We keep hearing the same thing from small fabs and university labs: the automatic grinders are too big and too dear for the few wafers they thin. I want a hand-loaded wafer back grinder for them. The operator lays on one taped silicon wafer, 100 or 150 mm, and it gets ground rough and then finished without being handled in between. Aim for 15 wafers an hour and no more than 2 µm of thickness variation across a wafer. Process people say to plan for 300 N of grinding force. The operator should be able to check thickness at the machine. We'd build 25 a year at about $120,000 each, and there's no money for big tooling.

These rooms are tight. With its doors shut it has to stay within 1,100 mm wide, 1,500 mm deep including whatever sticks out behind, and 2,200 mm high, and under 1,100 kg dry. People work standing, so the wafer goes down 800 to 1,000 mm above the floor and no more than 500 mm in from the front. Hands must be kept away from the wheel while it turns. Losing air or mains at full speed mustn't wreck the machine. Dirty grinding water goes down the drain, not on the floor.

The sites give us 208 V three-phase fused at 30 A, clean dry air at 6.2 bar, vacuum at -85 kPa, deionised water and cooling water. Air, vacuum and water come in 8 mm tube. There's a 6-inch exhaust duct (152 mm bore) and a 1 1/2-inch plastic drain pipe behind the machine. How you make it and who supplies what is up to you.

The designer's answer:

**What the brief turns into**

- Two grinding steps in one clamping, with the wafer's plane held to about 1 µm.
- 300 N down on the chuck, through two spindles and the frame between them.
- Loading near the front, but grinding under a wheel that needs a stiff column behind it.
- Wet silicon slurry directly above precision slides.

**Two wheels, one spindle**

1. *One spindle carries both cup wheels, one inside the other.* A second spindle beside the first puts two 292 mm guards, 584 mm, across a basin that is 529 mm wide inside, so basin and hood would have to grow. Behind the first, it makes the machine about 1,327 + 292 = 1,619 mm deep, which breaks the limit. Two wheel motors running together at 16 A each would also draw 32 A from a 30 A supply, and the spindle is costly to duplicate.

2. *The coarse wheel is Ø102 and the fine one Ø280, with the fine face 8 mm lower.* With the wafer's centre under the coarse rim (radius 47), the Ø156 chuck reaches 47 + 78 = 125 mm from the axis. The fine cup is 132 mm in radius at its lip and 128 mm deeper in, so the chuck fits inside it and neither wheel has to retract. When the coarse segments have lost their 5 mm, the wafer still clears the step inside the cup by 1 mm.

3. *The chuck travels.* A chuck fixed under the fine rim would have its centre 770 − 136 = 634 mm behind the door, past the 500 mm reach. A carriage brings it out to 432 mm. It runs in 291 mm for coarse grinding and stands at 202 mm for fine, within a 300 mm stroke.

**Holding a micrometre**

4. *Both spindles run on air.* Rolling bearings would print their own error onto the wafer. Hardened 420 shafts turn in CuSn12 bronze with 0.02 mm films. The chuck's lower thrust film covers π/4 × (100² − 54²) = 5,564 mm², so 300 N asks for a mean pressure rise of only 0.54 bar, from a 5.5 bar supply.

5. *The journals are bonded, not pressed.* They have 0.06 mm of play in their housings and cure in line on a ground mandrel, so the bores keep their size.

6. *Bed, carriage, column and slide are GJL-300 iron.* The column bolts straight to the bed, and a welded frame of 80 × 80 × 5 tube carries both. Bed and column are hollow, with inner walls: a solid bed would weigh 0.475 × 0.814 × 0.274 m × 7,200 = 763 kg by itself.

7. *The feed is a ball screw of 5 mm lead behind a 50:1 reducer.* One motor turn moves the head 0.1 mm, so 1 µm is 3.6° of the motor. Two air cylinders lift 2 × 1,056 mm² × 0.5 MPa = 1,056 N of the head's weight off the screw. A spent coarse wheel must go 17 mm down to the chuck; the limit sensor trips at 18 and the buffer stops it at 20.

8. *Tilt is set on three M16 × 0.5 adjusters.* One degree of the key lifts an adjuster 1.4 µm and tilts the edge of a 150 mm wafer by at most 1.0 µm against its centre. Disc springs keep the threads loaded.

9. *The chuck has two vacuum zones of porous alumina.* For a 100 mm wafer the outer zone is screwed shut. The Ø90 disc then holds with 6,362 mm² × 0.085 MPa = 541 N. Dense alumina rings seal the zones.

10. *Thickness is checked on the deck.* An air-driven probe meets an anvil; the probe's block and the anvil are both screwed to a 15 mm plate under the sheet deck. A gauge in the slurry would correct wheel wear during the cut, but needs protection and upkeep. This one corrects the next wafer.

**Slurry above the slides**

11. An epoxy-lined 304 basin lies between chuck and carriage. Its slot has a raised coaming and bellows, and its floor falls 1 in 48 to a sump. A level switch 5 mm below the coaming's top shuts the grinding water. Low in the frame lies a tray of 809 × 655 × 18 mm, about 9.5 l, with a leak sensor.

**Hands, and lost air**

12. Two start buttons 510 mm apart must be held while a 6 mm polycarbonate shutter comes down in front of the wheel. Its switch then frees the wheel.

13. A 14 l receiver feeds the bearings if the supply fails. From 4.8 to 3 bar it gives 14 × 1.8 = 25 l of free air, an estimated 7.5 s of float. The inverter should brake the wheel in 2.8 to 4.2 s. Both times are still to be tested.

**Where the cabinet goes**

14. The power cabinet (254 × 543 × 762 mm) hangs beside the head. On the floor beside the 861 mm base it makes 1,115 mm; upright on the head cover, 1,852 + 762 = 2,614 mm. Lying flat up there, its door would face upward at 2,106 mm, out of reach. Phenolic pads cut down the heat that reaches the column.

**Making 25 a year**

- *Castings:* foam patterns, so there are no permanent patterns or core boxes to pay for. Then stress relief, milling and scraping.
- *Covers, doors, basin:* 2 mm sheet, laser-cut, bent and welded. DC01 is painted; wet parts are 304.
- *Spindle parts:* turned from bar; shafts hardened and ground, thrust faces lapped.
- *Wheel bodies and mount:* turned aluminium, anodised and balanced. The mount's two pilots are cut in one chucking, so both wheels centre on one axis, within the 0.06 mm of play on each pilot.
- *Ways:* O1 tool steel, hardened and ground, under a PTFE liner.
- *Bought:* motors, drives, encoders, ball screws, rails, rotary unions, diamond segments, bellows, valves, filters and controls.

**Order of assembly**

1. Weld the frame; fit feet and tray.
2. Fit ways, carriage and its drive to the bed, bolt the bed into the frame, then add the column.
3. Fit the basin and drain.
4. Lower the finished chuck spindle through the basin's slot; add bellows, table and chuck.
5. Hang the head with its wheels and feed drive; add cylinders, conditioner and hood.
6. Fit panels, control box, cabinet and console; lay cables and hoses.
7. Close the covers and hang the doors.
8. Set the tilt, grind the chuck with the machine's own wheel, and calibrate.

**Check against the brief**

| Target | Verdict |
|---|---|
| 100 and 150 mm wafers, both steps in one loading | Met: the carriage stops at 291 and 202 mm of its 300 mm stroke; the Ø90 disc holds the small wafer, disc and ring out to Ø134 the large one |
| 15 an hour | To be tested |
| 2 µm variation | To be tested |
| 300 N | To be tested. The mean film pressure allows it, but the force acts off both spindles' axes: at the fine rim that is up to 300 N × 136 mm = 41 N m, and how far the films let the shafts tilt has to be worked out first |
| Thickness check at the machine | Met, but only after grinding, and the centre of a 150 mm wafer is reached only with its flat toward the gauge block, which stands 72 mm from the probe |
| 1,100 mm wide | Met: 982, and 1,088 at the worst point of the isolator lever's swing |
| 1,500 mm deep | Met: 1,327 from button guards to drain union |
| 2,200 mm high | Met: 1,961 over the conduit elbow |
| 1,100 kg dry | Estimated at 950; to be weighed |
| Loading height and reach | Met: 890 high, between 800 and 1,000, and 450 in from the button guards, under 500 |
| Hands kept from the wheel | **Missed.** Above the lowered shutter about 194 mm stays open at the sides. The exhaust draws its air there, but an arm can reach over. Under the shutter's hem about 60 mm stays open beside the bellows, enough for a hand. Before release it needs a fixed, perforated upper guard that still lets the exhaust draw, and a hem that drops beside the bellows and clears the conditioner's plinth. Both shapes have still to be worked out; the model has neither |
| Loss of air or mains | To be tested, one failure at a time. The wheel has no mechanical brake: if air and inverter fail together, the wheel touches down turning. Whether the machine must survive that too is still to be asked of the client |
| Grinding water to the drain | To be tested. The water valves on the outside of the rear panel lie beyond the tray, so a leak there reaches the floor, though as clean deionised water. They need a drip pan that leads to the drain, which isn't drawn yet |
| 30 A supply | Met at rated load: 16 A for the wheel and 10 A for the rest |
| Duct, drain and tubes | Met: Ø150 collar, 1 1/2-inch union, seven 8 mm unions. The air inlet's hose is 8 mm too, up to the first filter: the spindles' 25 l in 7.5 s, or 200 l/min, is at 3.9 bar on average, so at 5.5 bar they draw about 200 × 6.5 / 4.9 = 265 l/min, and the hose takes an estimated 0.2 of the 0.7 bar between supply and bearings. What the filters, regulator and non-return valve take of it must be worked out before release |
| $120,000 | Not costed. The single spindle, foam patterns, bent sheet and bought drives serve it |

design.py (build123d, millimetres) builds the pieces and their assembly, and ends with product, the parts list, where each made piece names the folder of its shop programs. Its other words: bodies: what moves as one, the first standing still; joins: how the copies of a body hold; joints: a tree, each at 0 in the pose drawn; stops: copies that meet at the end of a range; couples: gears, screws, belts and cables; cables: drawn only; order: each copy with the way it comes from, and how far; show: about six seconds of the product at work; slings: cloth or cord fast to two bodies; carries: the load of its use; yearly: how many are made in a year; spec: the ratings, loads, sizes and flows of such a product; drives: what moves each axis; tools: tool points with their payload; unit: two parts of one bought reducer or screw; harnesses: wires and cables with their ends, holds and runs, cut to length. Part 1 of 11:

FILE: design.py
"""Hand-loaded wafer back grinder: one air spindle with two concentric cup wheels over a vacuum chuck on a carriage."""

from dataclasses import dataclass, replace
from functools import cache
from itertools import pairwise
from math import ceil, cos, hypot, radians, sin, tan

from build123d import *


# ---------------------------------------------------------------- Sizes
# The machine's datum is on the floor, under the middle of the front door's face.

SHEET = 2  # all covers; the inside bend radius equals the thickness
PLATE, TAPPED_PLATE = 3, 4  # brackets and panels; those that carry M4 threads

# Frame
TUBE, TUBE_WALL, TIE, TIE_WALL, STIFFENER = 80, 5, 40, 5, 20
TUBE_CORNER = 1.5  # outside radius, in walls
LEFT, RIGHT = -478, 383
FRAME_LEFT, FRAME_FRONT, FRAME_BACK = LEFT + SHEET, 252, 1077
REAR, BACK = FRAME_BACK + SHEET, FRAME_BACK + 2 * SHEET
SKIRT_Z, FRAME_Z, FRAME_TOP, KERB_TOP, KERB = 40, 52, 795, 870, 10
RIGHT_POST_TOP, RIGHT_RAIL_TOP = 793, 780  # under the basin's falling floor
POST_X = (FRAME_LEFT + TUBE / 2, RIGHT - TUBE / 2)
POST_Y = (FRAME_FRONT + TUBE / 2, FRAME_BACK - TUBE / 2)
BAY_X = (FRAME_LEFT + TUBE, RIGHT - TUBE)
BAY_Y = (FRAME_FRONT + TUBE, FRAME_BACK - TUBE)
TRAY_Z = FRAME_Z + TUBE
TRAY_SIZE, TRAY_LIP, TRAY_DRAIN = (POST_X[1] - POST_X[0] + 30, BAY_Y[1] - BAY_Y[0] - 6), 20, (280, 705)  # a closed pan of 9 l
BEARER_TOP, BED_PAD, SHELF_Y = 360, 20, (620, 950)

# Axes
AXIS_X, SPINDLE_Y, LOAD_Y = 62, 770, 432
CHUCK_Z, WHEEL_Z = 890, 894
TRAVEL = 300
FEED_DOWN, FEED_UP, OVERRUN = 20, 38, 2  # a spent coarse wheel reaches the chuck before the limit sensor trips
SHUTTER_STROKE, PROBE_STROKE, BUTTON_STROKE = 200, 42, 4
FILM = 0.02  # air and oil films, a side
SHRINK, BEARING_FIT = 0.07, 0.01  # interference of a stator in its housing; of a ball bearing on its shaft
ROTOR_FIT, WORK_ROTOR_FIT = 0.04, 0.015  # interference: the cage rotor goes on at 140 C, the magnet rotor at 85 C
BOND = 0.05  # a glue line
PLAY = 0.06  # a pilot or a bonded journal in its bore
EDGE, LEAD = 0.5, 1  # chamfers: a broken edge, and a lead-in
QUENCH_R = 0.5  # inside corners of hardened pieces
CAST_R, SPOT = 4, 2  # a casting's fillets, and the depth of its spot faces

# Bed, ways and carriage; x from the axes' plane
BED_X, BED_Y, BED_WALL = (-290, 185), (256, 1070), 18
BED_Z, BED_DECK, BED_TOP, BED_LUG = BEARER_TOP + BED_PAD, 654, 680, 28
SHOULDER, SENSOR_X, SENSOR_Y, SENSOR_Z = 6, -175, (316, 848), 660
BED_BOLT_X = (BED_X[0] - 25, BED_X[1] + 25)
WAY_X, WAY_Y, WAY_H, WAY_SCREW_X, WAY_PITCH = (120, 170), (300, 858), 30, 138, 102
LINER, GIB, KEEPER, SHIM, SHIM_W = 2, 6, 12, 0.5, 22
LINER_SEAT, CARRIAGE_SOLE = WAY_H + LINER + BOND, SHIM - 2 * FILM
CARRIAGE_W, CARRIAGE_L, CARRIAGE_H, CARRIAGE_DECK = 400, 240, 70, 66
GUIDE_X = (-WAY_X[1] - FILM, WAY_X[1] + GIB + 1)  # the carriage's fixed flank, and the flank behind the gib
GIB_Y, GIB_Z, GIB_SEAT, GIB_SCREW = (-80, -40, 40, 80), 15, 7, 30
OIL_GROOVE, OIL_GROOVE_DEPTH, OIL_SPINE, OIL_BRANCH, WIPER = 6, 0.8, 204, (28, 140), 5
METER_Y, METER_Z, METER_REACH = (-41, -19, 0, 19, 41), 9, 11  # the ports of an oil distributor
CARRIAGE_SCREW_X, CARRIAGE_SCREW_H, CARRIAGE_SCREW_Y = -245, 35, (385, 806)
NUT_D, NUT_L, NUT_FLANGE, NUT_CIRCLE, NUT_RIM = 36, 40, 10, 47, 58  # ball nut 20 x 5
NUT_BORE = NUT_D + 0.6  # the carriage's nut finds the screw's axis before it is tightened
MOTOR_FLANGE, MOTOR_CIRCLE, MOTOR_FLUTE = 60, 70, 17.5  # servo frame 60
SERVO_MOTORS = {"Carriage motor case": (125, 1), "Feed motor case": (160, -1)}  # length, and the side of the sockets
DRIVE_L, DRIVE_W, BEARING_D, BEARING_W, JOURNAL_D = 109, 70, 35, 11, 15  # bearings 7202 and 6202
ABUTMENT_D, CAP_GAP, MOTOR_PILOT, MOTOR_PILOT_L, COUPLING_ROOM, DRIVE_FOOT = 29, 0.4, 50, 5, 34, 15
FLOATING_SEAT, FLOAT = BEARING_D + 0.02, 3  # 35 G7: the tail bearing slides in it as the screw grows
BUFFER, BUFFER_Z, STOP_TOP = 10, 731, 746
STOP_Y = LOAD_Y - CARRIAGE_L / 2 - BUFFER

# Column and slide; y of the slide from the spindle's axis, z above the wheel's face
COLUMN_Y, COLUMN_TOP, COLUMN_FOOT, COLUMN_WALL, COLUMN_BOLT_X, TOP_PLATE = (930, 1064), 1545, 40, 18, 164, 24
COLUMN_TOE = LOAD_Y + CARRIAGE_L / 2 + TRAVEL + BUFFER
RAIL_X, RAIL_Z, RAIL_L, RAIL_PITCH, RAIL_W, BLOCK_H, BLOCK_L = 112, 1198, 340, 60, 23, 40, 84  # profile rail 25
RAIL_SHOULDER, STOP_BOSS, BASIN_BOSSES = 3, 50, ((-100, 100), (1000, 1130))
FEED_SCREW_Y = COLUMN_Y[0] - SPINDLE_Y
SLIDE_Y = (98, FEED_SCREW_Y - BLOCK_H)
SLIDE_Z = (326, COLUMN_TOP - BUFFER - FEED_UP - WHEEL_Z)
BLOCK_Z, LUG_Z, EAR = (368, 556), 436, 25
BALANCE_X, BALANCE_Y = 112, 72
SLIDE_W, SLIDE_PAD_X, SEAT_TOP = 276, 52, 456
FLAG_X, FLAG_Z, FLAG_D, FLAG_L = -62, 580, 14, 32

# Grinding spindle; z above the fine wheel's face
FINE_D, COARSE_D, COARSE_Z, SEGMENT_H, SEGMENT_W = 280, 102, 8, 5, 4
FINE_R, COARSE_R, FINE_COUNT, COARSE_COUNT = 136, 47, 36, 12  # middle of the segments
COARSE_AT, FINE_AT = SPINDLE_Y - LOAD_Y - COARSE_R, SPINDLE_Y - LOAD_Y - FINE_R  # each rim over the wafer's centre
SEGMENT_ROOT = 2.5  # bedded in a groove of the wheel
BALANCE_CIRCLE, BALANCE_COUNT, BALANCE_THREAD = 190, 12, 16  # after a wheel change, longer screws trim the mount in place
WATER_WAY, COARSE_JET, FINE_JET = 4.2, (2.5, 27), (0.8, 106)  # the mount's drillings, and their outlets: diameter, radius
MOUNT_Z, GUARD_Z, GUARD_D, GUARD_ROOF = (31, 53), (5, 73), 292, 8
FINE_BORE, COARSE_BORE, PILOT_L, NOSE_PILOT, NOSE_PILOT_L = 224, 64, 3, 25, 5
COARSE_SEAT, MOUNT_FLOOR = MOUNT_Z[0] - PILOT_L, MOUNT_Z[1] - NOSE_PILOT_L - 0.2
NOSE_D, NOSE_Z, RUNNER_Z, HOUSING_Z = 176, 96, (121, 146), (161, 451)
BODY_D, FLANGE_D, FLANGE, COLLAR_D, COLLAR_Z = 150, 200, 18, 190, (189, 231)
SHAFT_NOSE_D, RUNNER_D, SHAFT_D, BUSH_D, ROTOR_SEAT_D, TAIL_D, SHAFT_BORE = 70, 140, 60, 90, 45, 25, 8
JOURNAL_Z = ((HOUSING_Z[0], 256), (356, 446))
STATOR_D, STATOR_Z, CAP_Z = 120, (491, 581), (611, 626)
ROTOR_D, WORK_ROTOR_D, AIR_GAP = 70, 60, 0.5
ROTOR_LAND, PULLER_CIRCLE, WORK_PULLER_CIRCLE = 12, 54, 45
JACKET_BORE, JACKET_TOP, JACKET_FLOOR, JACKET_SEAL_Z, WEEP_Z = 132, 595, HOUSING_Z[1] + 12, (468.5, 484.5, 588), 476.5
JACKET_CIRCLE, JACKET_SCREWS, CAP_NOTCH, PORT_RELIEF, RELIEF_RAMP, SWELL = 141, 6, 10, 1, 3, 0.14
CHANNEL_D, CHANNEL_W, CHANNEL_Z = 125, 18, (499, 523, 547, 571)  # cooling water
CROSSING_Y = (CHANNEL_D + 0.4) / 2
JACKET_PORTS = ((CHANNEL_Z[0], 235), (CHANNEL_Z[-1], 305))
JACKET_RELIEFS = [(WEEP_Z - 2, WEEP_Z + 2), *((z - 6.5, z + 6.5) for z, _ in JACKET_PORTS)]
TAIL_L, RELIEF, RELIEF_R, CENTRE_CONE, NOSE_CENTRE, TAIL_CENTRE = 30, 2, 0.6, 1.5, 11, 18  # both shafts
UNION_H, LEAK_Z, UNION_RACE, UNION_RACE_Z = 100, 52, 24, (44, 48)  # a rotary union's two ports, and its bearing
TORQUE_PIN, TORQUE_PIN_Z, FORK_PLAY, FORK_X, FORK_W, FORK_Z = 6, 82, 1, 36, 30, (72, 104)  # the union's torque stop
ENCODER_Z, ENCODER_HUB_Z = (3, 23), (2, 29)
ENCODER_LEAD = 200  # the angle at which its cable leaves
TETHER_X, TETHER_Y, TETHER_Z, TETHER_EYE, TETHER_W, TETHER_T = (-12, 27), 32, 25, 8, 3, 0.3
SLINGER_D, SLINGER_HUB, SLINGER_L, SLINGER_T, SLINGER_SEAT = 66, 35, 12, 2, (27.4, 2.2)  # the wheel's tail is longer by its length
ELBOW_ANGLES, ELBOW_Z, PORT_RING_D = (200, 228), 175, 180
ELBOW_WAY, ELBOW_L = (-1, 0, 1), 40
NOZZLE_BLOCK, NOZZLE_AT, NOZZLE_TURN, NOZZLE_Z, NOZZLE_BORE, NOZZLE_NUT = (26, 16, 32), (-70, -82), -25, 16, 4, 7
NOZZLE_PATHS = {  # the jointed hoses as they are set, from the foot of their block
    "Front nozzle": [(46, 0, NOZZLE_Z), (83, -13, 13), (118, -24, 4), (148, -15, -20), (160, -6, -42), (155, 1, -64)],
    "Rear nozzle": [(-33, 0, NOZZLE_Z), (-60, 4, 20), (-85, 26, 24), (-101, 59, 20), (-112, 107, 12), (-119, 148, 8), (-126, 160, -24),
        (-119, 158, -60)],
}
JET_CIRCLE, NOSE_CIRCLE, FLANGE_CIRCLE, GALLERY_W, GALLERY_H, GALLERY_LID = 116, 159, 174, 8, 10, 4
JET_D, JET_L, JET_FEED, TRANSFER_D, TRANSFER_ANGLE, VENT_ANGLE = 0.6, 2.5, 3.2, 3.3, 75, 120
GALLERY_SEAT, FEED_H, WORK_FEED_W = GALLERY_W + 2, 3, 6

# Work spindle; z from the chuck's top
CHUCK_D, CHUCK_H = 156, 23  # wafer chuck 150
POROUS_D, POROUS_RING, POROUS_H = 90, (98, 134), 5  # each zone ends over 2 inside the flat of its wafer, 100 or 150
LAND_H = POROUS_H + 1  # the dense rings that bound each zone stand in seats of the base
POROSITY, PORE_UM = 40, 20  # open pores of the chuck's alumina: percent, and their size
ZONE_SUNK, ZONE_THREAD = 10, 16
RIM_GAP, TABLE_FLAT_D = 0.2, 186  # the chuck bears on the table's lapped top, and its rim stands clear
SPIGOT_D, SPIGOT_H, TABLE_D, TABLE_Z = 130, 8, 212, -40
TABLE_FLOOR = TABLE_Z + NOSE_PILOT_L + 1
VEE_Z, VEE_DEPTH, VEE_ROOT = SPIGOT_H / 2 - CHUCK_H, 1.6, 2.2  # cone points bear on this groove's upper flank and draw the chuck down
VACUUM_RINGS, VACUUM_W, VACUUM_DEPTH, VACUUM_HUB, VACUUM_SLOT = (36, 58, 80, 112, 128), 3, 1.5, 22, (3, 2)
ZONE_Z = (SPIGOT_H - CHUCK_H - POROUS_H - VACUUM_DEPTH) / 2
WORK_D, WORK_TOP, WORK_RUNNER_Z, WORK_HOUSING_Z = 130, -44, (-80, -62), (-250, -92)
WORK_NOSE_D, WORK_RUNNER_D, WORK_SHAFT_D, WORK_BUSH_D, WORK_SEAT_D = 60, 100, 50, 74, 35
WORK_JOURNAL_Z = ((-160, WORK_HOUSING_Z[1]), (-246, -186))
WORK_PORT_Z, WORK_PORT_ANGLE, WORK_CROSS_Z, WORK_JET_CIRCLE, WORK_CIRCLE = -230, 45, -106, 86, 116
WORK_FLANGE_Z, TILT_CIRCLE, TILT_ANGLES = (-130, -114), 172, (90, 230, 310)  # all three adjusters lie under the basin's slot
WORK_FLANGE_D, WORK_FLATS, HOLD_DOWN_ANGLES = 204, 136, (105, 245, 295)  # so do the screws, and the flange passes through it
FLANGE_NOTCH, FLANGE_NOTCH_Y = 20, -90  # passes the rinse tube's tip
TILT_D, TILT_PITCH, TILT_L, TILT_KEY, KEY_HOLE = 16, 0.5, 22, 6, 8
PIN_D, PIN_L, PIN_COLLAR, PIN_STUD = 8, 8, (17, 4), 16  # the pin on which an adjuster stands
DISC_SPRING, DISC_COUNT, STACK_H = (18, 8.2, 1), 6, 7.2  # outside, bore, thickness; a stack is 9 high when free
FORCE_D, FORCE_H, FORCE_REACH = 20, 4, 16  # a force washer under each tilt adjuster
AMPLIFIER, AMPLIFIER_AT, AMPLIFIER_EAR = (28, 64, 22), (-176, -40), 7  # its place on the carriage
AMPLIFIER_SOCKETS, AMPLIFIER_REACH = {"output": 24, "rear": 8, "left": -8, "right": -24}, 22
WORK_STATOR_D, WORK_STATOR_Z, WORK_CAP_Z = 104, (-335, -285), (-365, -353)
WORK_MOTOR_FLANGE, WORK_CAP_FLANGE, WORK_WAIST = 8, 16, 112

# Basin and chamber
BASIN_X, BASIN_Y = (-160, RIGHT - KERB), (FRAME_FRONT + SHEET, COLUMN_Y[0] - SHEET)
FLOOR_Z, COAMING_FOOT, COAMING_TOP, BELLOWS_Z = FRAME_TOP + SHEET, 781, 815, (816, 839)
FALL, FALL_Y = 1.2, FRAME_FRONT + TIE - TUBE_CORNER * TIE_WALL  # the floor falls 1 in 48 from the front tie to the sump
SUMP_X, SUMP_Y, SUMP_Z = (110, 335), (856, 924), 762
PLINTH_X, PLINTH_W, PLINTH_TOP, PLINTH_WAY, WEEP = (22, 98), 76, COAMING_TOP + 3, 26, (30, 8)
LEVEL_Y, LEVEL_Z = 580, COAMING_TOP - 5  # the level switch shuts the water valves before the basin spills over its coaming
DAM_W, DAM_Y, DAM_H = 300, (880, COLUMN_Y[0] - 2 * SHEET), 10
COAMING_W, COAMING_L, COAMING_Y = 156, TRAVEL + WORK_FLANGE_D + 16, LOAD_Y + TRAVEL / 2  # the basin's slot
NECK_PLATE_W, NECK_PLATE_L, NECK_BOSS_D, BELLOWS_BAR = 224, 196, 192, 10
TUNNEL_W, TUNNEL_Z, BELLOWS_W, BELLOWS_SCREW_X = COAMING_W + 6, (805, 817), 200, 106  # covers and neck plate straddle the coaming
RUNNER_WALL, RUNNER_H, RUNNER_L = 1.9, 7, COAMING_L - 20
RIGID_GAP = 3  # only the cloth rides on the runners: the neck plate and the bellows' frames stand this much further off
LEDGE_X, LEDGE_Y, LEDGE_Z, RIM_BAR = -62, 550, 925, 6
WALL_STEP_Y, WALL_LOW, WALL_HIGH, PANE_TOP, PANE_T = 455, 895, 1022, 1011, 5
HOOD_SCREW_Y = (582, 900)
HOOD_TOP, NECK_X, GUIDE_T = 1181, BASIN_X[1] + SHEET, 4
STONE_D, STONE_ARM, PIVOT, PIVOT_TURN = 66, 166, (200, 592, 880), -41
STONE_T, HOLDER_T, BOBBIN_D, BOBBIN_H = 8, 8, 15, 8
STONE_Y = CHUCK_Z - PIVOT[2]
ARM_SEAT = STONE_Y + STONE_T + HOLDER_T + BOBBIN_H
STONE_SWING, STONE_STROKE = 92, 35  # a new stone lands at 90; the carriage strokes it from the chuck's edge over its centre
ARM_W, ARM_HUB, BRACKET_X = 12, 12, (13, 19)
VANE_D, VANE_END, VANE_BOSS, VANE_SHAFT, VANE_FLAT, VANE_CIRCLE = 63, BRACKET_X[1] + 45, 25, 10, 1, 52  # rotary actuator size 40
RINSE_AT, RINSE_D, RINSE_WALL, RINSE_BEND = (290, 302), 6, 1, 15
RINSE_BOSS_D, RINSE_BOSS_H, REDUCER_REACH = 18, 20, 20
RINSE_PATH = [(0, 0, -25), (0, 0, 88), (-77, -26, 126), (-160, -18, 130), (-228, 20, 130), (-228, 42, 123)]  # aimed at the chuck's centre

# Front
DOOR_DEPTH, DOOR_Z, BOX_TOP, BOX_BACK = 22, (31, 955), 940, FRAME_FRONT - SHEET
DECK_Z, DECK_BACK, SIDE_COVER_Z = 960, 228, 519
BUTTON_X, BUTTON_Z = 255, 885
GAUGE_AT, ANVIL_H, GAUGE_BLOCK_H, GAUGE_ARM = (-412, 82), 25, 85, 20
GAUGE_BASE, ANVIL_FOOT_D, GAUGE_LEADS, PROBE_SPARE = 15, 16, (18, 109), 3

# Upper covers
COVER_Z, COVER_RIGHT, CHAMFER = 1033, -171, 126
LEFT_POST_TOP = COVER_Z - 2 * SHEET - PLATE
HEAD_X, HEAD_FRONT, HEAD_Z = (-180, 205), 563, (1191, 1852)
CONSOLE_X, CONSOLE_ANGLE, CONSOLE_SEAM = -309, 20, -125
CONSOLE_Y = HEAD_FRONT + (CONSOLE_X - LEFT) / tan(radians(CONSOLE_ANGLE))
PANEL_W, PANEL_H, PANEL_EDGE, PANEL_Z = 483, 501, 8, 1193
ACCESS_X, ACCESS_Z, ACCESS_W, ACCESS_H = 12, 1523, 316, 344
RAISED_X, RAISED_Z, RAISED_W, RAISED_H, RAISED_D = 49, 1519, 111, 350, 92
SHUTTER_W, SHUTTER_TOP, SHUTTER_T, SHUTTER_BAR, SHUTTER_LUG, SHUTTER_SCREW_X = 236, 1296, 6, (16, 20), 20, (-100, -34, 34, 100)
ROD_NUT, ROD_THREAD = (-27, -18), 14  # the rod's lock nut, and its M10 x 1.25 in the shutter's bar
APRON_X, APRON_Z, APRON_LEG = (BASIN_X[0] + 8, BASIN_X[1] - 11), (852, 985), (30, 804)  # the shutter's lower part, when it is down
TRACK_W, TRACK_D, TRACK_FLOOR, TRACK_SLOT, TRACK_Z = 18, 16, 7, SHUTTER_T + 3, (800, WALL_HIGH)
SHUTTER_PORTS = (10, SHUTTER_STROKE + 46)
REED_Y, REED_H = (16, 26), 40  # the shutter's switch
CABINET_X, CABINET_Y, CABINET_Z = (205, 459), (538, BACK), (1194, 1956)
CABINET_LIP, CABINET_FLANGE = 40, 73
CABINET_BOLT_Y, CABINET_BOLT_Z, CABINET_PAD = (950, 1040), (1270, 1500), 3
SOCKET_Z, SOCKET_D, SOCKET_L, STRAP_SCREW_Y = 1294, 35, 12, 31
CABINET_DOOR_Y, CABINET_DOOR_Z = (560, 1024), (1217, 1931)
SIDE_DOOR_Y, SIDE_DOOR_Z = (322, 1003), (45, 775)
REAR_DOOR_X, REAR_DOOR_Z = (-80, 185), (1064, 1682)
KNUCKLE = 3  # a hinge's pin stands this far off its two seats
CAM_REACH, CAM_W, CAM_LEAD, CAM_SLOPE = 28, 16, 1.2, 20  # a door's cam, and the bevel that draws the door shut

# Exhaust and drain
PLENUM_X, PLENUM_Z, PLENUM_D = (-190, 485), (845, 1026), 94
PLENUM_OUTLINE = [(PLENUM_X[0], PLENUM_Z[0]), (190, PLENUM_Z[0]), (PLENUM_X[1], 900), (PLENUM_X[1], PLENUM_Z[1]), (PLENUM_X[0], PLENUM_Z[1])]
COLLAR_AT, DUCT_D = (118, 937), 150  # goes into a 6 inch duct
HOSE_X, HOSE_Z, HOSE_D, HOSE_SLOPE = 431, 962, 100, 10
SIDE_BOX_Y, SIDE_BOX_Z, SIDE_BOX_FALL = (800, 895), (872, 988), 4  # its floor falls to the basin
PIPE_D, PIPE_BORE, FITTING_D, SOCKET = 48.3, 38.1, 60, 30  # 1 1/2 inch schedule 80
RISER_D, RISER_BORE = 26.7, 20.9  # 3/4 inch schedule 40
RISER_FLANGE_D, RISER_FLANGE_T = 50, 5  # bonded under the plenum
OUTLET_AT = (298, 890)
SPIGOT_L, SPIGOT_MOUTH, COUPLING_D, COUPLING_L = 45, 50, 55, 64  # the basin's outlet, and the rubber sleeve that parts it from the drain
COUPLING_Z = SUMP_Z - SPIGOT_L - 1
DRAIN_X, DRAIN_Z, RISER_Y, DRAIN_END_Y, VALVE_Z = 78, 425, 1135, 1265, 613
FILTER_OUT = 56

# Ways for cables and tubes
TUBE_GRIP = 8  # a tube goes this far into its push-in fitting
PANEL_PORTS = {  # x and z in the utility panel
    "air in": (280, 500), "bearing air": (-203, 950), "control air in": (-350, 450), "control air": (22, 250), "water in": (-384, 470),
    "wheel water": (-290, 445), "rinse": (-22, 215), "valves": (-305, 402), "lubricator": (215, 240), "oil": (360, 395),
    "receiver": (135, 266), "clean air": (-385, 800), "weep": (-140, 255),
}
HOOD_PORTS = ((885, 1016), (755, 1016), (790, 1000))  # y and z in the hood's left wall
LANE_X, LANE_Z = -360, (185, 420)  # power and signals through the bulkhead
CHASES, CHASE_D = ((-235, 830), (-330, 775)), 80  # x and y in the console's floor: for power and liquids, for signals and air
PARTITION_WAYS = ((830, 1235), (830, 1760), (660, 1235))  # y and z
SENSOR_WAY, SENSOR_WAY_D = (-71, 153), 20  # from the spindle's axis
CABINET_WAY, PORT_D = (CABINET_X[0], 647, 1222), 16
FAN, FAN_GUARD, FAN_HOLES, FAN_AT = 119, 6, 52.4, (292, 1003)
LOUVRE, LOUVRE_AT, LOUVRE_WINDOW, LOUVRE_SCREW_X = (184, 58, 12), (983, 1887), ((13, 78), 46), 86  # above the head cover
ACCESS_WAY, BASIN_WAYS, BASIN_WAY_D = (80, 100, 0), ((82, -8), (82, 8)), 7.5  # for the shutter's and the conditioner's tubes
SLEEVE_D, SLEEVE_BORE, SLEEVE_OUT = 21.3, 15.8, 3  # 1/2 inch conduit takes the oil tube through the rear right post
LANE_WAY, PROBE_WAY = (34, 90, 8), (-RIGHT, 110, 860)

# What holds them: ties through pairs of slots, on welded bridges of three lanes, and on bonded mounts
TIE_SLOT, TIE_SPAN = (6, 4), 14
TEE_LUG = (12, 4)  # a union tee's fixing lug: square, thick
BRIDGE, BRIDGE_PITCH, TIE_MOUNT = (36, 86, 14), 25, (16, 14, 8)  # along the lines, across, high
LACING_Y, LACING_Z, LACING_COLUMNS, LACING_WINDOW = (340, 990), (165, 595), (415, 560, 705), (90, (210, 550))
LACING_BAND, LACING_POST = (605, 920), (475, 525, 730)  # the panel's two uprights: front edge and top; both edges and top
CABLE_RAIL_Z, HOOD_LANES = 580, ((100, (612, 635, 658)), (-30, (604, 629, 654)))  # x and y of the mounts that cross the hood
DUCT_W, DUCT_H, DUCT_L, DUCT_SLOT, DUCT_PITCH, DUCT_BARB = 40, 60, 400, 12, 20, 0.5
DUCT_SLOTS = [(DUCT_PITCH - DUCT_L) / 2 + DUCT_PITCH * k for k in range(DUCT_L // DUCT_PITCH)]

# Rolling harness under the work spindle: a flat cleanroom energy chain with a pocket for each line
HARNESS_W, HARNESS_T, HARNESS_R, POCKET_D, POCKET_Z = 76, 2, 80, 11, 6.5
POCKET_PLAY, POCKET_WALL, GRIP_L, HARNESS_SPARE = 0.5, 1.2, 12, 26  # some straight chain is left at the end of the travel
HARNESS_LINES = {"force": 4.4, "earth": 4.2, "motor": 6.9, "encoder": 5.4, "vacuum": 8, "air": 6, "oil": 4}  # diameters, from the left
POCKETS = [d + POCKET_PLAY + POCKET_WALL for d in HARNESS_LINES.values()]
HARNESS_SEATS = {name: sum(POCKETS[:k]) + (POCKETS[k] - sum(POCKETS)) / 2 for k, name in enumerate(HARNESS_LINES)}  # x from the axes' plane
HARNESS_Z = TRAY_Z + 2 * SHEET + POCKET_Z + HARNESS_R  # the middle of its bend
CLAMP_L, CLAMP_H, CLAMP_GAP, CLAMP_SCREW_X = 24, 16, 54, 32
TOW_Y, TOW_WEB, TOW_SEAT, TOW_W = LOAD_Y + HARNESS_R, 64, 46, 50
ANCHOR_Y = TOW_Y + TRAVEL / 2
BEND_Y = ANCHOR_Y + CLAMP_L + HARNESS_SPARE
TROUGH_W, TROUGH_H, TROUGH_L = HARNESS_W + 12, 20, 230

# Air manifold and flow switches
AIR_BAR, AIR_BAR_L, AIR_BAR_AT, AIR_BAR_PITCH, AIR_GALLERY, AIR_BAR_LEDGE = 30, 160, (-310, 659), 22, 11, 10
RECEIVER_D, RECEIVER_L, RECEIVER_Z, RECEIVER_BOSS, RECEIVER_SUMP, RECEIVER_FOOT_X = 206, 480, 135, 12, 6, 114
THROTTLES, THROTTLE_H, VALVE_PITCH, VALVE_TOP = ((3, -24), (3, 24), (5, -24), (5, 24)), 28, 22, 66  # valve, and x of its port
PROBE_PORT_X, PROBE_PORT_Z, CONDENSATE_Z, CONDENSATE_REACH = 24, 26, 14, 28
TRAP_AT, CONDENSATE_AT = (215, 800), (-25, 922)  # both drain by one tube
FLOW_Z, FLOW_REACH = 52, 34
ANCHOR_W, ANCHOR_H, ANCHOR_FOOT, ANCHOR_T, ANCHOR_X = 100, 125, 70, 6, (290, -370)

# Electrics
SWITCH_H, ACTUATOR_H, SWITCH_PAD, SWITCH_REACH = 18, 13, 20, 45  # each door switch stands this far behind its door
ACTUATOR_Z = SWITCH_H + 4 + ACTUATOR_H
OPERATOR_AT, OPERATOR_L = (0, -40, 0), 20  # the isolator handle's push-pull cable
BOARD, BOARD_R, BOARD_T, BOARD_HOLES = (100, 160), 2, 1.6, (45, 75)
BOARD_TERMINALS = {  # poles, x and y of the first
    "24 V": (2, 30, 73), "switches": (6, 0, 73), "controller": (8, -36, -73), "meters": (4, 18, -73),
}
STANDOFF_H, BOARD_AT, BOARD_LIFT = 11, (-288, 190), 10
POLE_PITCH = 5.08
CATCH_L, CATCH_W, CATCH_BARB = 30, 28, 0.5
CLIP_X, CLIP_Z = (-170, 20, 210), 835  # for the left start button's lead on the front door
NETWORK_Y = (58, 80)  # the controller's jacks
GUARD_PANE, GUARD_POSTS, GUARD_POST_L = (200, 96), (90, 38), 60
SPACER_D, SPACER_BORE = 10, 6  # in the plenum

PX, NX, PY, NY, PZ, NZ = (1, 0, 0), (-1, 0, 0), (0, 1, 0), (0, -1, 0), (0, 0, 1), (0, 0, -1)
CUT = Mode.SUBTRACT
PITCH = {3: 0.5, 4: 0.7, 5: 0.8, 6: 1, 8: 1.25, 10: 1.5, 12: 1.75, 16: 2, 20: 2.5}
CLEARANCE = {3: 3.4, 4: 4.5, 5: 5.5, 6: 6.6, 8: 9, 10: 11, 12: 13.5, 16: 17.5}
CAP_HEAD = {3: (5.5, 2.5), 4: (7, 3), 5: (8.5, 4), 6: (10, 5), 8: (13, 6), 10: (16, 8), 16: (24, 14)}  # ISO 4762: head, key
BUTTON_HEAD = {3: (5.7, 2), 4: (7.6, 2.5), 5: (9.5, 3), 6: (10.5, 4)}  # ISO 7380: head, key
WASHER, LOCK_WASHER = (9, 4.3, 0.8), (11, 6.4, 0.7)  # ISO 7089 M4 and DIN 6798 A M6: outside, bore, thickness
CLINCH = {4: (5.4, 7.9), 5: (6.4, 8.7)}  # self-clinching nuts: shank, body
CONE_TIP, WELD_NUT = 1, (10, 17, 8)  # ISO 4027 M4; DIN 929: thread, across, height
CAP, BUTTON, SET, CONE = "ISO4762", "ISO7380", "ISO4026", "ISO4027"


def mid(pair):
    return (pair[0] + pair[1]) / 2


def long(pair):
    return pair[1] - pair[0]


def both(half):
    return -half, half


def polar(r, angle, z=0):
    return r * cos(radians(angle)), r * sin(radians(angle)), z


def circle_of(d, count, z, start=0):
    return [polar(d / 2, start + 360 * k / count, z) for k in range(count)]


def grid(xs, ys, zs):
    xs, ys, zs = ((v,) if isinstance(v, (int, float)) else v for v in (xs, ys, zs))
    return [(x, y, z) for x in xs for y in ys for z in zs]


def facing(way, at):
    """A place whose z points along way; on an upright face its y points up."""
    across = Vector(PZ).cross(Vector(way))
    return Plane(origin=at, x_dir=across if across.length > 1e-6 else PX, z_dir=way).location


def turned_to(x_way, z_way, at):
    return Plane(origin=at, x_dir=x_way, z_dir=z_way).location


def under_floor(y):
    """The height of the basin's underside."""
    return FRAME_TOP - (y - FALL_Y) * tan(radians(FALL))


def radial(r, angle, z):
    """A place on a round wall, looking outward."""
    return facing(polar(1, angle), polar(r, angle, z))


# ---------------------------------------------------------------- Places
# Each module has a datum of its own. Covers that wrap the machine are drawn from the machine's datum and have no entry in AT.

DATUM = Location()
IRON = Pos(AXIS_X, 0, 0)
CARRIAGE = Pos(AXIS_X, LOAD_Y, BED_TOP)
WORK = Pos(AXIS_X, LOAD_Y, CHUCK_Z)
HEAD = Pos(AXIS_X, SPINDLE_Y, WHEEL_Z)
CARRIAGE_DRIVE = facing(PY, (AXIS_X + CARRIAGE_SCREW_X, CARRIAGE_SCREW_Y[1], BED_TOP + CARRIAGE_SCREW_H))
FEED_DRIVE = Pos(AXIS_X, COLUMN_Y[0], COLUMN_TOP + TOP_PLATE)
DRIVES = [CARRIAGE_DRIVE, FEED_DRIVE]
TAILS = [WORK * facing(NZ, (0, 0, WORK_CAP_Z[0])), HEAD * Pos(0, 0, CAP_Z[1])]
UNIONS = [TAILS[0], TAILS[1] * Pos(0, 0, SLINGER_L)]
LEAK_PORTS = [union * radial(21, 180, LEAK_Z) for union in UNIONS]
FLOOR = Pos(0, FALL_Y, FRAME_TOP) * Rot(-FALL, 0, 0) * Pos(0, -FALL_Y, -FRAME_TOP)
CONDITIONER = Pos(PIVOT) * Rot(0, 0, PIVOT_TURN)
GAUGE = Pos(*GAUGE_AT, DECK_Z)
CONSOLE_WAY = polar(1, 180 + CONSOLE_ANGLE)
PANEL = facing(CONSOLE_WAY, (CONSOLE_X, HEAD_FRONT, PANEL_Z)) * Pos(-PANEL_EDGE - PANEL_W, 0, PLATE)  # lower left corner of the panel's face
CONTROL = facing(NY, (0, BOX_BACK - STANDOFF_H - TAPPED_PLATE, 90))  # lower edge of the control plate's face
POWER = facing(PX, (CABINET_X[0] + SHEET + STANDOFF_H + TAPPED_PLATE, 793, 1245))  # lower edge of the power plate's face
FRONT_DOOR = facing(NY, (0, 0, mid(DOOR_Z)))
SIDE_DOOR = facing(PX, (RIGHT + DOOR_DEPTH, mid(SIDE_DOOR_Y), mid(SIDE_DOOR_Z)))
CABINET_DOOR = facing(PX, (CABINET_X[1] + DOOR_DEPTH, mid(CABINET_DOOR_Y), mid(CABINET_DOOR_Z)))
REAR_DOOR = facing(PY, (mid(REAR_DOOR_X), BACK, mid(REAR_DOOR_Z)))
SHUTTER = Pos(RAISED_X, HEAD_FRONT - 52, RAISED_Z - RAISED_H / 2 + 10)
SHUTTER_Y = SHUTTER.position.Y - (SHUTTER_BAR[0] + SHUTTER_T) / 2
ISOLATOR = facing(PX, (CABINET_X[1], 1052, 1690))
HOSE_WAY = (0, cos(radians(HOSE_SLOPE)), sin(radians(HOSE_SLOPE)))
HOSE_RUN = (REAR - SIDE_BOX_Y[1]) / HOSE_WAY[1]
HOSE = facing(HOSE_WAY, (HOSE_X, REAR, HOSE_Z)) * Pos(0, 0, -HOSE_RUN / 2)
DOOR_LATCHES = [turned_to(NX, NY, (-348, 0, 830)), turned_to(NY, PX, (RIGHT + DOOR_DEPTH, 372, 600))]
CABINET_LATCH = turned_to(PY, PX, (CABINET_X[1] + DOOR_DEPTH, 957, 1372))
REAR_LATCHES = [turned_to(PX, PY, (152, BACK, z)) for z in (1141, 1603)]
START_BUTTONS = [facing(NY, (x, 0, BUTTON_Z)) for x in both(BUTTON_X)]
METERS = [PANEL * Pos(256 + 122 * k, 582, -PLATE) for k in (-1, 0, 1)]
FILTERS = [Pos(x, REAR, z) for x, z in ((335, 680), (249, 680), (-108, 720), (-252, 720), (-281, 970), (-367, 970))]
BALANCERS = [Pos(AXIS_X, SPINDLE_Y + BALANCE_Y, COLUMN_TOP + TOP_PLATE) * Rot(0, 0, a) * Pos(-BALANCE_X, 0, 0) for a in (0, 180)]
TILTS = [WORK * Pos(polar(TILT_CIRCLE / 2, angle)) for angle in TILT_ANGLES]

ZONE_PORTS = [WORK * radial(CHUCK_D / 2 - ZONE_SUNK, angle, ZONE_Z) for angle in (0, 180)]
TILT_SEATS = [tilt * Pos(0, 0, BED_TOP + CARRIAGE_H - CHUCK_Z) for tilt in TILTS]
NOZZLES = HEAD * Pos(*NOZZLE_AT, GUARD_Z[1]) * Rot(0, 0, NOZZLE_TURN)
NOZZLE_PORTS = {"Front nozzle": facing(PX, (NOZZLE_BLOCK[0] / 2, 0, NOZZLE_Z)), "Rear nozzle": facing(NX, (-NOZZLE_BLOCK[0] / 2, 0, NOZZLE_Z))}
BALL_NUTS = [CARRIAGE * facing(PY, (CARRIAGE_SCREW_X, NUT_L / 2, CARRIAGE_SCREW_H)), HEAD * Pos(0, FEED_SCREW_Y, LUG_Z + NUT_L) * Rot(0, 0, 90)]
NUT_PORT = radial(NUT_RIM / 2 - EDGE, 90, NUT_FLANGE / 2)
BLOCK_PORTS = [facing((0, 0, end), (0, METER_Z - BLOCK_H, end * BLOCK_L / 2)) for end in (1, -1)]
FEED_BLOCKS = [HEAD * Pos(p) for p in grid(both(RAIL_X), FEED_SCREW_Y, BLOCK_Z)]
BALANCE_PORT = radial(22, 0, 12)
BALANCE_REGULATOR = IRON * Pos(0, 1016, COLUMN_TOP + TOP_PLATE)
REGULATOR_PORTS = [BALANCE_REGULATOR * radial(18, angle, 20) for angle in (90, 270)]
WORK_PORT = WORK * radial(WORK_D / 2 - 1, WORK_PORT_ANGLE, WORK_PORT_Z)
CLAMPING_HOLES = grid(both(90), both(95), 0)
WAY_PORTS = [CARRIAGE * Pos(x, 0, CARRIAGE_H) for x in both(mid(WAY_X))]
VALVE = Pos(DRAIN_X, RISER_Y, VALVE_Z)
REGULATORS = [Pos(x, REAR, z) for x, z in ((165, 660), (-20, 700), (-358, 640))]
DIAL = facing((0, 1, 1), (0, FILTER_OUT + 4, 76))  # on a regulator
LUBRICATOR = Pos(308, REAR, 165)
TRAY_TOP = TRAY_Z + SHEET
AIR_MANIFOLD = Pos(*AIR_BAR_AT, TRAY_TOP)
AIR_OUTLETS = [AIR_MANIFOLD * Pos(0, AIR_BAR_PITCH * (2.5 - k), AIR_BAR) for k in range(6)]
AIR_BAR_ENDS = [AIR_MANIFOLD * facing((0, end, 0), (0, end * AIR_BAR_L / 2, AIR_BAR / 2)) for end in (-1, 1)]
RECEIVER = Pos(-150, 688, TRAY_TOP)
RECEIVER_PORTS = [RECEIVER * Pos(0, y, RECEIVER_Z) * Rot(0, lean, 0) * Pos(0, 0, RECEIVER_D / 2 + RECEIVER_BOSS)
    for y, lean in ((170, -55), (-160, 45))]
RECEIVER_DRAIN = RECEIVER * facing(NZ, (0, 170, RECEIVER_Z - RECEIVER_D / 2 - RECEIVER_SUMP))
VALVES = Pos(230, 560, TRAY_TOP)
VALVE_PORTS = [VALVES * Pos(x, VALVE_PITCH * (number - 4.5), VALVE_TOP) for number, x in THROTTLES]
PROBE_REGULATOR = Pos(297, 470, TRAY_TOP) * Rot(0, 0, 90)
PROBE_PORTS = [PROBE_REGULATOR * Pos(x, 0, PROBE_PORT_Z) for x in both(PROBE_PORT_X)]
DEVICE_RAILS = [CONTROL * Pos(-245, 620, 0), CONTROL * Pos(-70, 420, 0), CONTROL * Pos(-125, 230, 0), POWER * Pos(95, 330, 0), POWER * Pos(95, 90, 0),
    CONTROL * Pos(-115, 105, 0), CONTROL * Pos(-245, 735, 0)]
CONTACTORS = [DEVICE_RAILS[2] * Pos(10, 0, 0), DEVICE_RAILS[2] * Pos(58, 0, 0), DEVICE_RAILS[3] * Pos(58, 0, 0)]
DOOR_SWITCHES = [
    facing(PX, (-RIGHT + SHEET, SHEET + SWITCH_REACH, 700)),
    facing(NZ, (CABINET_X[1] + DOOR_DEPTH - SHEET - SWITCH_REACH, 900, CABINET_Z[1] - SHEET - SWITCH_PAD)) * Rot(0, 0, 180),
    facing(PY, (RIGHT + DOOR_DEPTH - SHEET - SWITCH_REACH, BAY_Y[0], 670)),
    Pos(118, REAR - SWITCH_REACH, COLUMN_TOP + TOP_PLATE) * Rot(0, 0, -90),
]
EARTHED = {  # each stud and the seat of its lug are masked from the paint
    "Power plate": POWER * Pos(-25, 110, 0),
    "Cabinet shell": facing(PX, (CABINET_X[0] + SHEET, 900, 1220)) * Rot(0, 0, 90),
    "Cabinet floor": Pos(425, 600, CABINET_Z[0] + SHEET),
    "Cabinet door": facing(NX, (CABINET_X[1] + DOOR_DEPTH - SHEET, 620, 1400)) * Rot(0, 0, 180),
    "Control plate": CONTROL * Pos(-5, 30, 0) * Rot(0, 0, 90),
    "Box floor": Pos(-10, 215, DOOR_Z[0] + SHEET) * Rot(0, 0, 90),
    "Box shell": facing(NX, (RIGHT - SHEET, 110, 300)) * Rot(0, 0, 180),
    "Front door": facing(PY, (320, SHEET, 300)) * Rot(0, 0, 180),
    "Front left post": facing(PX, (BAY_X[0], POST_Y[0] + 15, 245)) * Rot(0, 0, -90),
    "Rear left post": facing(PX, (BAY_X[0], POST_Y[1], 200)) * Rot(0, 0, 90),
    "Utility panel": facing(NY, (-270, FRAME_BACK, 160)) * Rot(0, 0, 90),
    "Console floor": Pos(-310, 880, COVER_Z + SHEET) * Rot(0, 0, -90),
    "Console partition": facing(PX, (HEAD_X[0], 1020, 1680)) * Rot(0, 0, 180),
    "Rear door": facing(NY, (-10, REAR, 1640)) * Rot(0, 0, 90),
    "Rear right post": facing(NY, (POST_X[1], BAY_Y[1], 300)) * Rot(0, 0, 180),
    "Side door": facing(NX, (RIGHT + DOOR_DEPTH - SHEET, 930, 300)) * Rot(0, 0, 180),
    "Front tie": Pos(-230, FRAME_FRONT + TIE / 2, FRAME_TOP),
    "Basin": facing(NX, (BASIN_X[0], 330, 880)) * Rot(0, 0, 180),
}
EARTH_STACK = {"Earth stud": 0, "Earth lug": 1, "Earth washer": 2, "Earth nut": 2 + LOCK_WASHER[2]}
CAP_EARTHS = [tail * Pos(0, 48, 0) * Rot(0, 0, 90) for tail in TAILS]  # a lug under a screw on each spindle's cap


def tee_half(tube):
    """From a union tee's middle to the face that it lies on."""
    return (tube + 5) / 2


def lane(host, way, along, points):
    """Tie points on a face of a copy: way looks off the face, and the lines run along, toward the control box."""
    return [(host, turned_to(along, way, point)) for point in points]


def in_bay(along, y, z):
    return lane("Lacing panel-1", PX, along, grid(BAY_X[0] + SHEET, y, z))


def on_partition(way, y, z, along=NZ):
    return lane("Console partition-1", way, along, grid(HEAD_X[0] - SHEET * (way == NX), y, z))


def on_panel(host, along, z, *points):
    """Behind the console's face."""
    return [(host, PANEL * turned_to(along, NZ, (x, y, z))) for x, y in points]


SLOTS = {
    "signals down": in_bay(NZ, 775, (880, 765, 650, 540)),
    "signals forward": in_bay(NY, LACING_COLUMNS[::-1], 456),
    "level": in_bay(NZ, mid(LACING_POST), (700, 620)),
    "base forward": in_bay(NY, (965, *LACING_COLUMNS[::-1]), 384),
    "air forward": in_bay(NY, LACING_COLUMNS[1::-1], 300),
    "drives down": in_bay(NZ, 825, (880, 765, 650, 530, 440, 350)),
    "drives forward": in_bay(NY, LACING_COLUMNS[::-1], 250),
    "mains down": in_bay(NZ, 860, (880, 765, 650, 530, 440, 330)),
    "mains forward": in_bay(NY, LACING_COLUMNS[::-1], 222),
    "wet down": in_bay(NZ, 925, (850, 740, 630, 520)),
    "wheel air 1": in_bay(NZ, 720, (805, 660)),
    "wheel air 2": in_bay(NZ, 692, (805, 660)),
    "pilot air": in_bay(NZ, 660, (860, 760, 660)),
    "clean air": in_bay(NZ, 628, 640),
    "console signals": on_partition(NX, 767, (1590, 1445, 1298, 1150)),
    "console air": on_partition(NX, 738, 1150),
    "console drives": on_partition(NX, 803, (1610, 1465, 1320, 1130)),
    "console mains": on_partition(NX, 900, 1340) + on_partition(NX, 832, 1130),
    "console wet": on_partition(NX, 860, 1130),
    "wheel motor": on_partition(PX, 618, (1620, 1320)),
    "shutter air": on_partition(PX, 645, (1485, 1340)),
    "shutter switch": on_partition(PX, 668, (1485, 1340)),
    "wheel encoder": on_partition(PX, 692, 1440),
    "jacket": on_partition(PX, 785, 1420, PY),
    "head wet": on_partition(PX, 770, 1680) + on_partition(PX, 860, (1475, 1330)),
    "head oil": on_partition(PX, 885, 1290),
    "balance air": on_partition(PX, 910, (1500, 1360)),
    "rear switch": on_partition(PX, 940, (1485, 1340)),
    "counter mains": lane("Control plate-1", NY, NZ, grid(-149, CONTROL.position.Y, (830, 700)) + grid(-245, CONTROL.position.Y, (560, 460))),
    "plate": lane("Control plate-1", NY, NZ, grid(-222, CONTROL.position.Y, (505, 280))),
    "receiver air": lane("Utility panel-1", PY, NZ, grid(PANEL_PORTS["receiver"][0], REAR, (520, 400))),
    "control air": lane("Utility panel-1", PY, NZ, grid(PANEL_PORTS["control air"][0], REAR, (590, 480, 370))),
    "valve lead": lane("Utility panel-1", PY, NX, grid((-140, -240), REAR, 420)),
    "tow": lane("Tow bracket-1", NY, NZ, [(AXIS_X + x, LOAD_Y + TOW_WEB, z) for x, z in ((-12, 420), (0, 440), (12, 400))]),
}
BRIDGES = {
    "upper lane": lane("Front left post-1", PX, NY, [(BAY_X[0], 305, LANE_Z[1])]),
    "lower lane": lane("Front left post-1", PX, NY, [(BAY_X[0], 305, LANE_Z[0] - 5)]),
    "front rail": lane("Cross rail-2", PY, NX, grid((200, 20, -170), BAY_Y[0], BEARER_TOP - TUBE / 2)),
    "rear rail": lane("Cross rail-3", NY, NX, grid((140, -50, -240), BAY_Y[1], BEARER_TOP - TUBE / 2)),
    "tray": lane("Floor tray-1", PZ, NY, [(AXIS_X, 540, TRAY_TOP)]),
    "box wall": lane("Box shell-1", PX, PZ, grid(SHEET - RIGHT, 160, (560, 790))),
    "box roof": lane("Box shell-1", NZ, PX, grid((-250, -70, 110), 160, BOX_TOP - SHEET)),
    "box floor": lane("Box floor-1", PZ, PX, grid((-260, -60, 100), 140, DOOR_Z[0] + SHEET)),
    "console floor": lane("Console floor-1", PZ, NX, [(-266, 742, COVER_Z + SHEET)]),
    "cabinet wall": lane("Cabinet shell-1", PY, NZ, grid(370, CABINET_Y[0] + SHEET, (1440, 1330))),
    "cabinet floor": lane("Cabinet floor-1", PZ, NY, [(325, 745, CABINET_Z[0] + SHEET)])
        + lane("Cabinet floor-1", PZ, NX, [(250, CABINET_WAY[1], CABINET_Z[0] + SHEET)]),
}
MOUNTS = {
    **{f"hood {name}": lane("Hood-1", PZ, NX, [(x, y[k], HOOD_TOP) for x, y in HOOD_LANES]) for k, name in enumerate(("motor", "feeder", "signals"))},
    "left button": lane("Front door-1", PY, PX, grid(CLIP_X, SHEET, CLIP_Z)),
    "front door": lane("Front door-1", PY, NZ, grid(325, SHEET, (760, 620))),
    "door loop": lane("Box shell-1", NX, NZ, [(RIGHT - SHEET, 100, 440)]),
    "side switch": lane("Front right post-1", PY, NZ, [(POST_X[1], BAY_Y[0], 480)]),
    "bed deck": lane("Bed-1", PZ, NX, grid(-200, SENSOR_Y[0], BED_DECK) + grid(-200, SENSOR_Y[1] - 12, BED_DECK)),
    "bed side": lane("Bed-1", PX, NZ, grid(AXIS_X + BED_X[1], 545, (610, 460))),
    "column": lane("Column-1", NY, PZ, [(-20, COLUMN_Y[0] + 4, 1500)]),
    "sensor leads": lane("Top plate-1", PZ, NX, [(-62, 925, COLUMN_TOP + TOP_PLATE)]),
    "top plate": lane("Top plate-1", PZ, NX, [(x, y, COLUMN_TOP + TOP_PLATE) for x, y in ((135, 977), (-60, 1020))]),
    "spindle cap": [("Spindle cap-1", TAILS[1] * Rot(0, 0, ENCODER_LEAD) * Pos(56, 0, 0))],
    "force leads": lane("Carriage-1", PZ, NY, [(-46, 480, BED_TOP + CARRIAGE_DECK)])
        + lane("Carriage-1", PZ, NX, [(AXIS_X, 324, BED_TOP + CARRIAGE_DECK)]),
    "way oil": lane("Carriage-1", PZ, NX, grid((130, -5), 541, BED_TOP + CARRIAGE_DECK)),
    "shutter bracket": lane("Shutter bracket-1", NY, PZ, [(71, HEAD_FRONT - SHEET - PLATE, 1500)]),
    **{name: lane("Access plate-1", PY, NX, [(-20, HEAD_FRONT, z)]) for name, z in (("shutter air", 1625), ("shutter switch", 1595))},
    "tray": lane("Floor tray-1", PZ, NY, [(135, 820, TRAY_TOP)]),
    "receiver air": lane("Cross rail-3", NZ, NY, [(PANEL_PORTS["receiver"][0], BAY_Y[1] + 20, BEARER_TOP - TUBE)]),
    "wheel air": lane("Left cover-1", NZ, NX, [(COVER_RIGHT - 25, y, COVER_Z - SHEET) for y, _ in HOOD_PORTS[:2]]),
    "cabinet floor": lane("Cabinet floor-1", PZ, NY, [(330, 880, CABINET_Z[0] + SHEET)]),
    "cabinet roof": lane("Cabinet roof-1", NZ, NX, [(345, 805, CABINET_Z[1] - SHEET)]),
    "meters": on_panel("Console shell-1", PX, -PLATE - SHEET, (317, 535)),
    "panel": on_panel("Console panel-1", PX, -PLATE, (212, 100)) + on_panel("Console panel-1", PY, -PLATE, (318, 170)),
}
TIE_PIECES, TIE_SEATS = {}, {}  # each piece's hosts and places; each lane's copies and their places
for table in (BRIDGES, MOUNTS):
    for name, points in table.items():
        for host, place in points:
            piece = "Tie mount" if table is MOUNTS else "Lacing bridge"
            TIE_PIECES.setdefault(piece, []).append((host, place))
            TIE_SEATS.setdefault((name, table is MOUNTS), []).append((f"{piece}-{len(TIE_PIECES[piece])}", place))
DUCTS = [CONTROL * Pos(222, 555, 0), CONTROL * Pos(0, 330, 0) * Rot(0, 0, -90), POWER * Pos(-25, 458, 0), POWER * Pos(5, 237, 0) * Rot(0, 0, -90)]

AT = {
    # Frame
    "Front left post": Pos(POST_X[0], POST_Y[0], FRAME_Z),
    "Rear left post": Pos(POST_X[0], POST_Y[1], FRAME_Z),
    "Front right post": Pos(POST_X[1], POST_Y[0], FRAME_Z),
    "Rear right post": Pos(POST_X[1], POST_Y[1], FRAME_Z),
    "Cross rail": [facing(PX, p) for p in [(BAY_X[0], POST_Y[0], FRAME_Z + TUBE / 2), *grid(BAY_X[0], POST_Y, BEARER_TOP - TUBE / 2)]],
    "Rear sill": facing(PX, (BAY_X[0], POST_Y[1], FRAME_Z + TUBE / 2)),
    "Side sill": [facing(PY, (x, BAY_Y[0], FRAME_Z + TUBE / 2)) for x in POST_X],
    "Left top rail": facing(PY, (POST_X[0], BAY_Y[0], COVER_Z - SHEET - TUBE / 2)),
    "Right top rail": facing(PY, (RIGHT - TIE / 2, BAY_Y[0], RIGHT_RAIL_TOP - TIE / 2)),
    "Front tie": facing(PX, (BAY_X[0], FRAME_FRONT + TIE / 2, FRAME_TOP - TIE / 2)),
    "Shelf bearer": [facing(PX, (BAY_X[0], y, COVER_Z - SHEET - TIE / 2)) for y in SHELF_Y],
    "Kerb": Pos(BASIN_X[1], FRAME_FRONT, RIGHT_RAIL_TOP),
    "Post sleeve": facing(PY, (PANEL_PORTS["oil"][0], BAY_Y[1] - SLEEVE_OUT, PANEL_PORTS["oil"][1])),
    "Post cap": [Pos(p) for p in [(POST_X[1], POST_Y[1], KERB_TOP - PLATE), *grid(POST_X[0], POST_Y, LEFT_POST_TOP)]],
    "Foot plate": [Pos(p) for p in grid(POST_X, POST_Y, SKIRT_Z)],
    "Bed pad": [IRON * Pos(p) for p in grid(BED_BOLT_X, POST_Y, BEARER_TOP)],
    "Latch keeper": Pos(RIGHT, BAY_Y[0], 600),
    "Levelling foot": [Pos(p) for p in grid(POST_X, POST_Y, 0)],
    "Foot nut": [Pos(p) for p in grid(POST_X, POST_Y, SKIRT_Z - 10)],
    "Floor tray": Pos(mid(BAY_X), mid(BAY_Y), TRAY_Z),
    "Tray end": [Pos(mid(BAY_X), mid(BAY_Y), TRAY_Z) * Rot(0, 0, a) * Pos(TRAY_SIZE[0] / 2, 0, 0) for a in (0, 180)],
    "Leak sensor": Pos(265, 395, TRAY_TOP),
    "Anchor bracket": [Pos(x, REAR, 0) for x in ANCHOR_X],
    "Anchor nut": [*(facing(NY, (x, FRAME_BACK - TUBE_WALL, FRAME_Z + TUBE / 2)) for x in ANCHOR_X),
        facing(NZ, (*TRAY_DRAIN, TRAY_Z))],  # two inside the rear sill, and one under the tray for its drain plug
    # Bed and carriage
    "Bed": IRON,
    "Way": [Pos(AXIS_X, mid(WAY_Y), BED_TOP) * Rot(0, 0, a) * Pos(WAY_SCREW_X, 0, 0) for a in (0, 180)],
    "Stop block": IRON * Pos(0, STOP_Y, BED_TOP),
    "Carriage": CARRIAGE,
    "Way liner": [CARRIAGE * Pos(x, 0, WAY_H) for x in both(mid(WAY_X))],
    "Gib": CARRIAGE * Pos(WAY_X[1] + FILM, 0, 0),
    "Gib nut": [CARRIAGE * facing(PX, p) for p in grid(CARRIAGE_W / 2, GIB_Y, GIB_Z)],
    "Way wiper": [CARRIAGE * facing((0, end, 0), (x, end * CARRIAGE_L / 2, WAY_H)) for end in (-1, 1) for x in both(mid(WAY_X))],
    **dict.fromkeys(("Keeper", "Keeper shim"), [CARRIAGE * Rot(0, 0, a) * Pos(CARRIAGE_W / 2, 0, -2 * FILM) for a in (0, 180)]),
    "Buffer": [
        IRON * facing(PY, (0, STOP_Y, BUFFER_Z)),
        IRON * facing(NY, (0, COLUMN_TOE, BUFFER_Z)),
        HEAD * Pos(22, FEED_SCREW_Y + 20, LUG_Z - FEED_DOWN - BUFFER),
        IRON * facing(NZ, (0, SPINDLE_Y + mid(SLIDE_Y), COLUMN_TOP)),
    ],
    "Carriage ball screw": CARRIAGE_DRIVE,
    "Carriage ball nut": BALL_NUTS[0],
    "Carriage drive housing": CARRIAGE_DRIVE,
    "Bearing cap": DRIVES,
    "Screw bearing outer": [d * Pos(0, 0, z) for d in DRIVES for z in (0, BEARING_W)],
    "Screw bearing inner": [d * Pos(0, 0, z) for d in DRIVES for z in (0, BEARING_W)],
    "Bearing nut": [d * Pos(0, 0, 2 * BEARING_W) for d in DRIVES],
    "Coupling": [d * Pos(0, 0, 50) for d in DRIVES],
    "Carriage motor case": CARRIAGE_DRIVE * Pos(0, 0, DRIVE_L),
    "Carriage motor shaft": CARRIAGE_DRIVE * Pos(0, 0, DRIVE_L),
    "Tail support": CARRIAGE_DRIVE * Pos(0, 0, -long(CARRIAGE_SCREW_Y)),
    "Tail bearing outer": CARRIAGE_DRIVE * Pos(0, 0, -long(CARRIAGE_SCREW_Y) - BEARING_W),
    "Tail bearing inner": CARRIAGE_DRIVE * Pos(0, 0, -long(CARRIAGE_SCREW_Y) - BEARING_W),
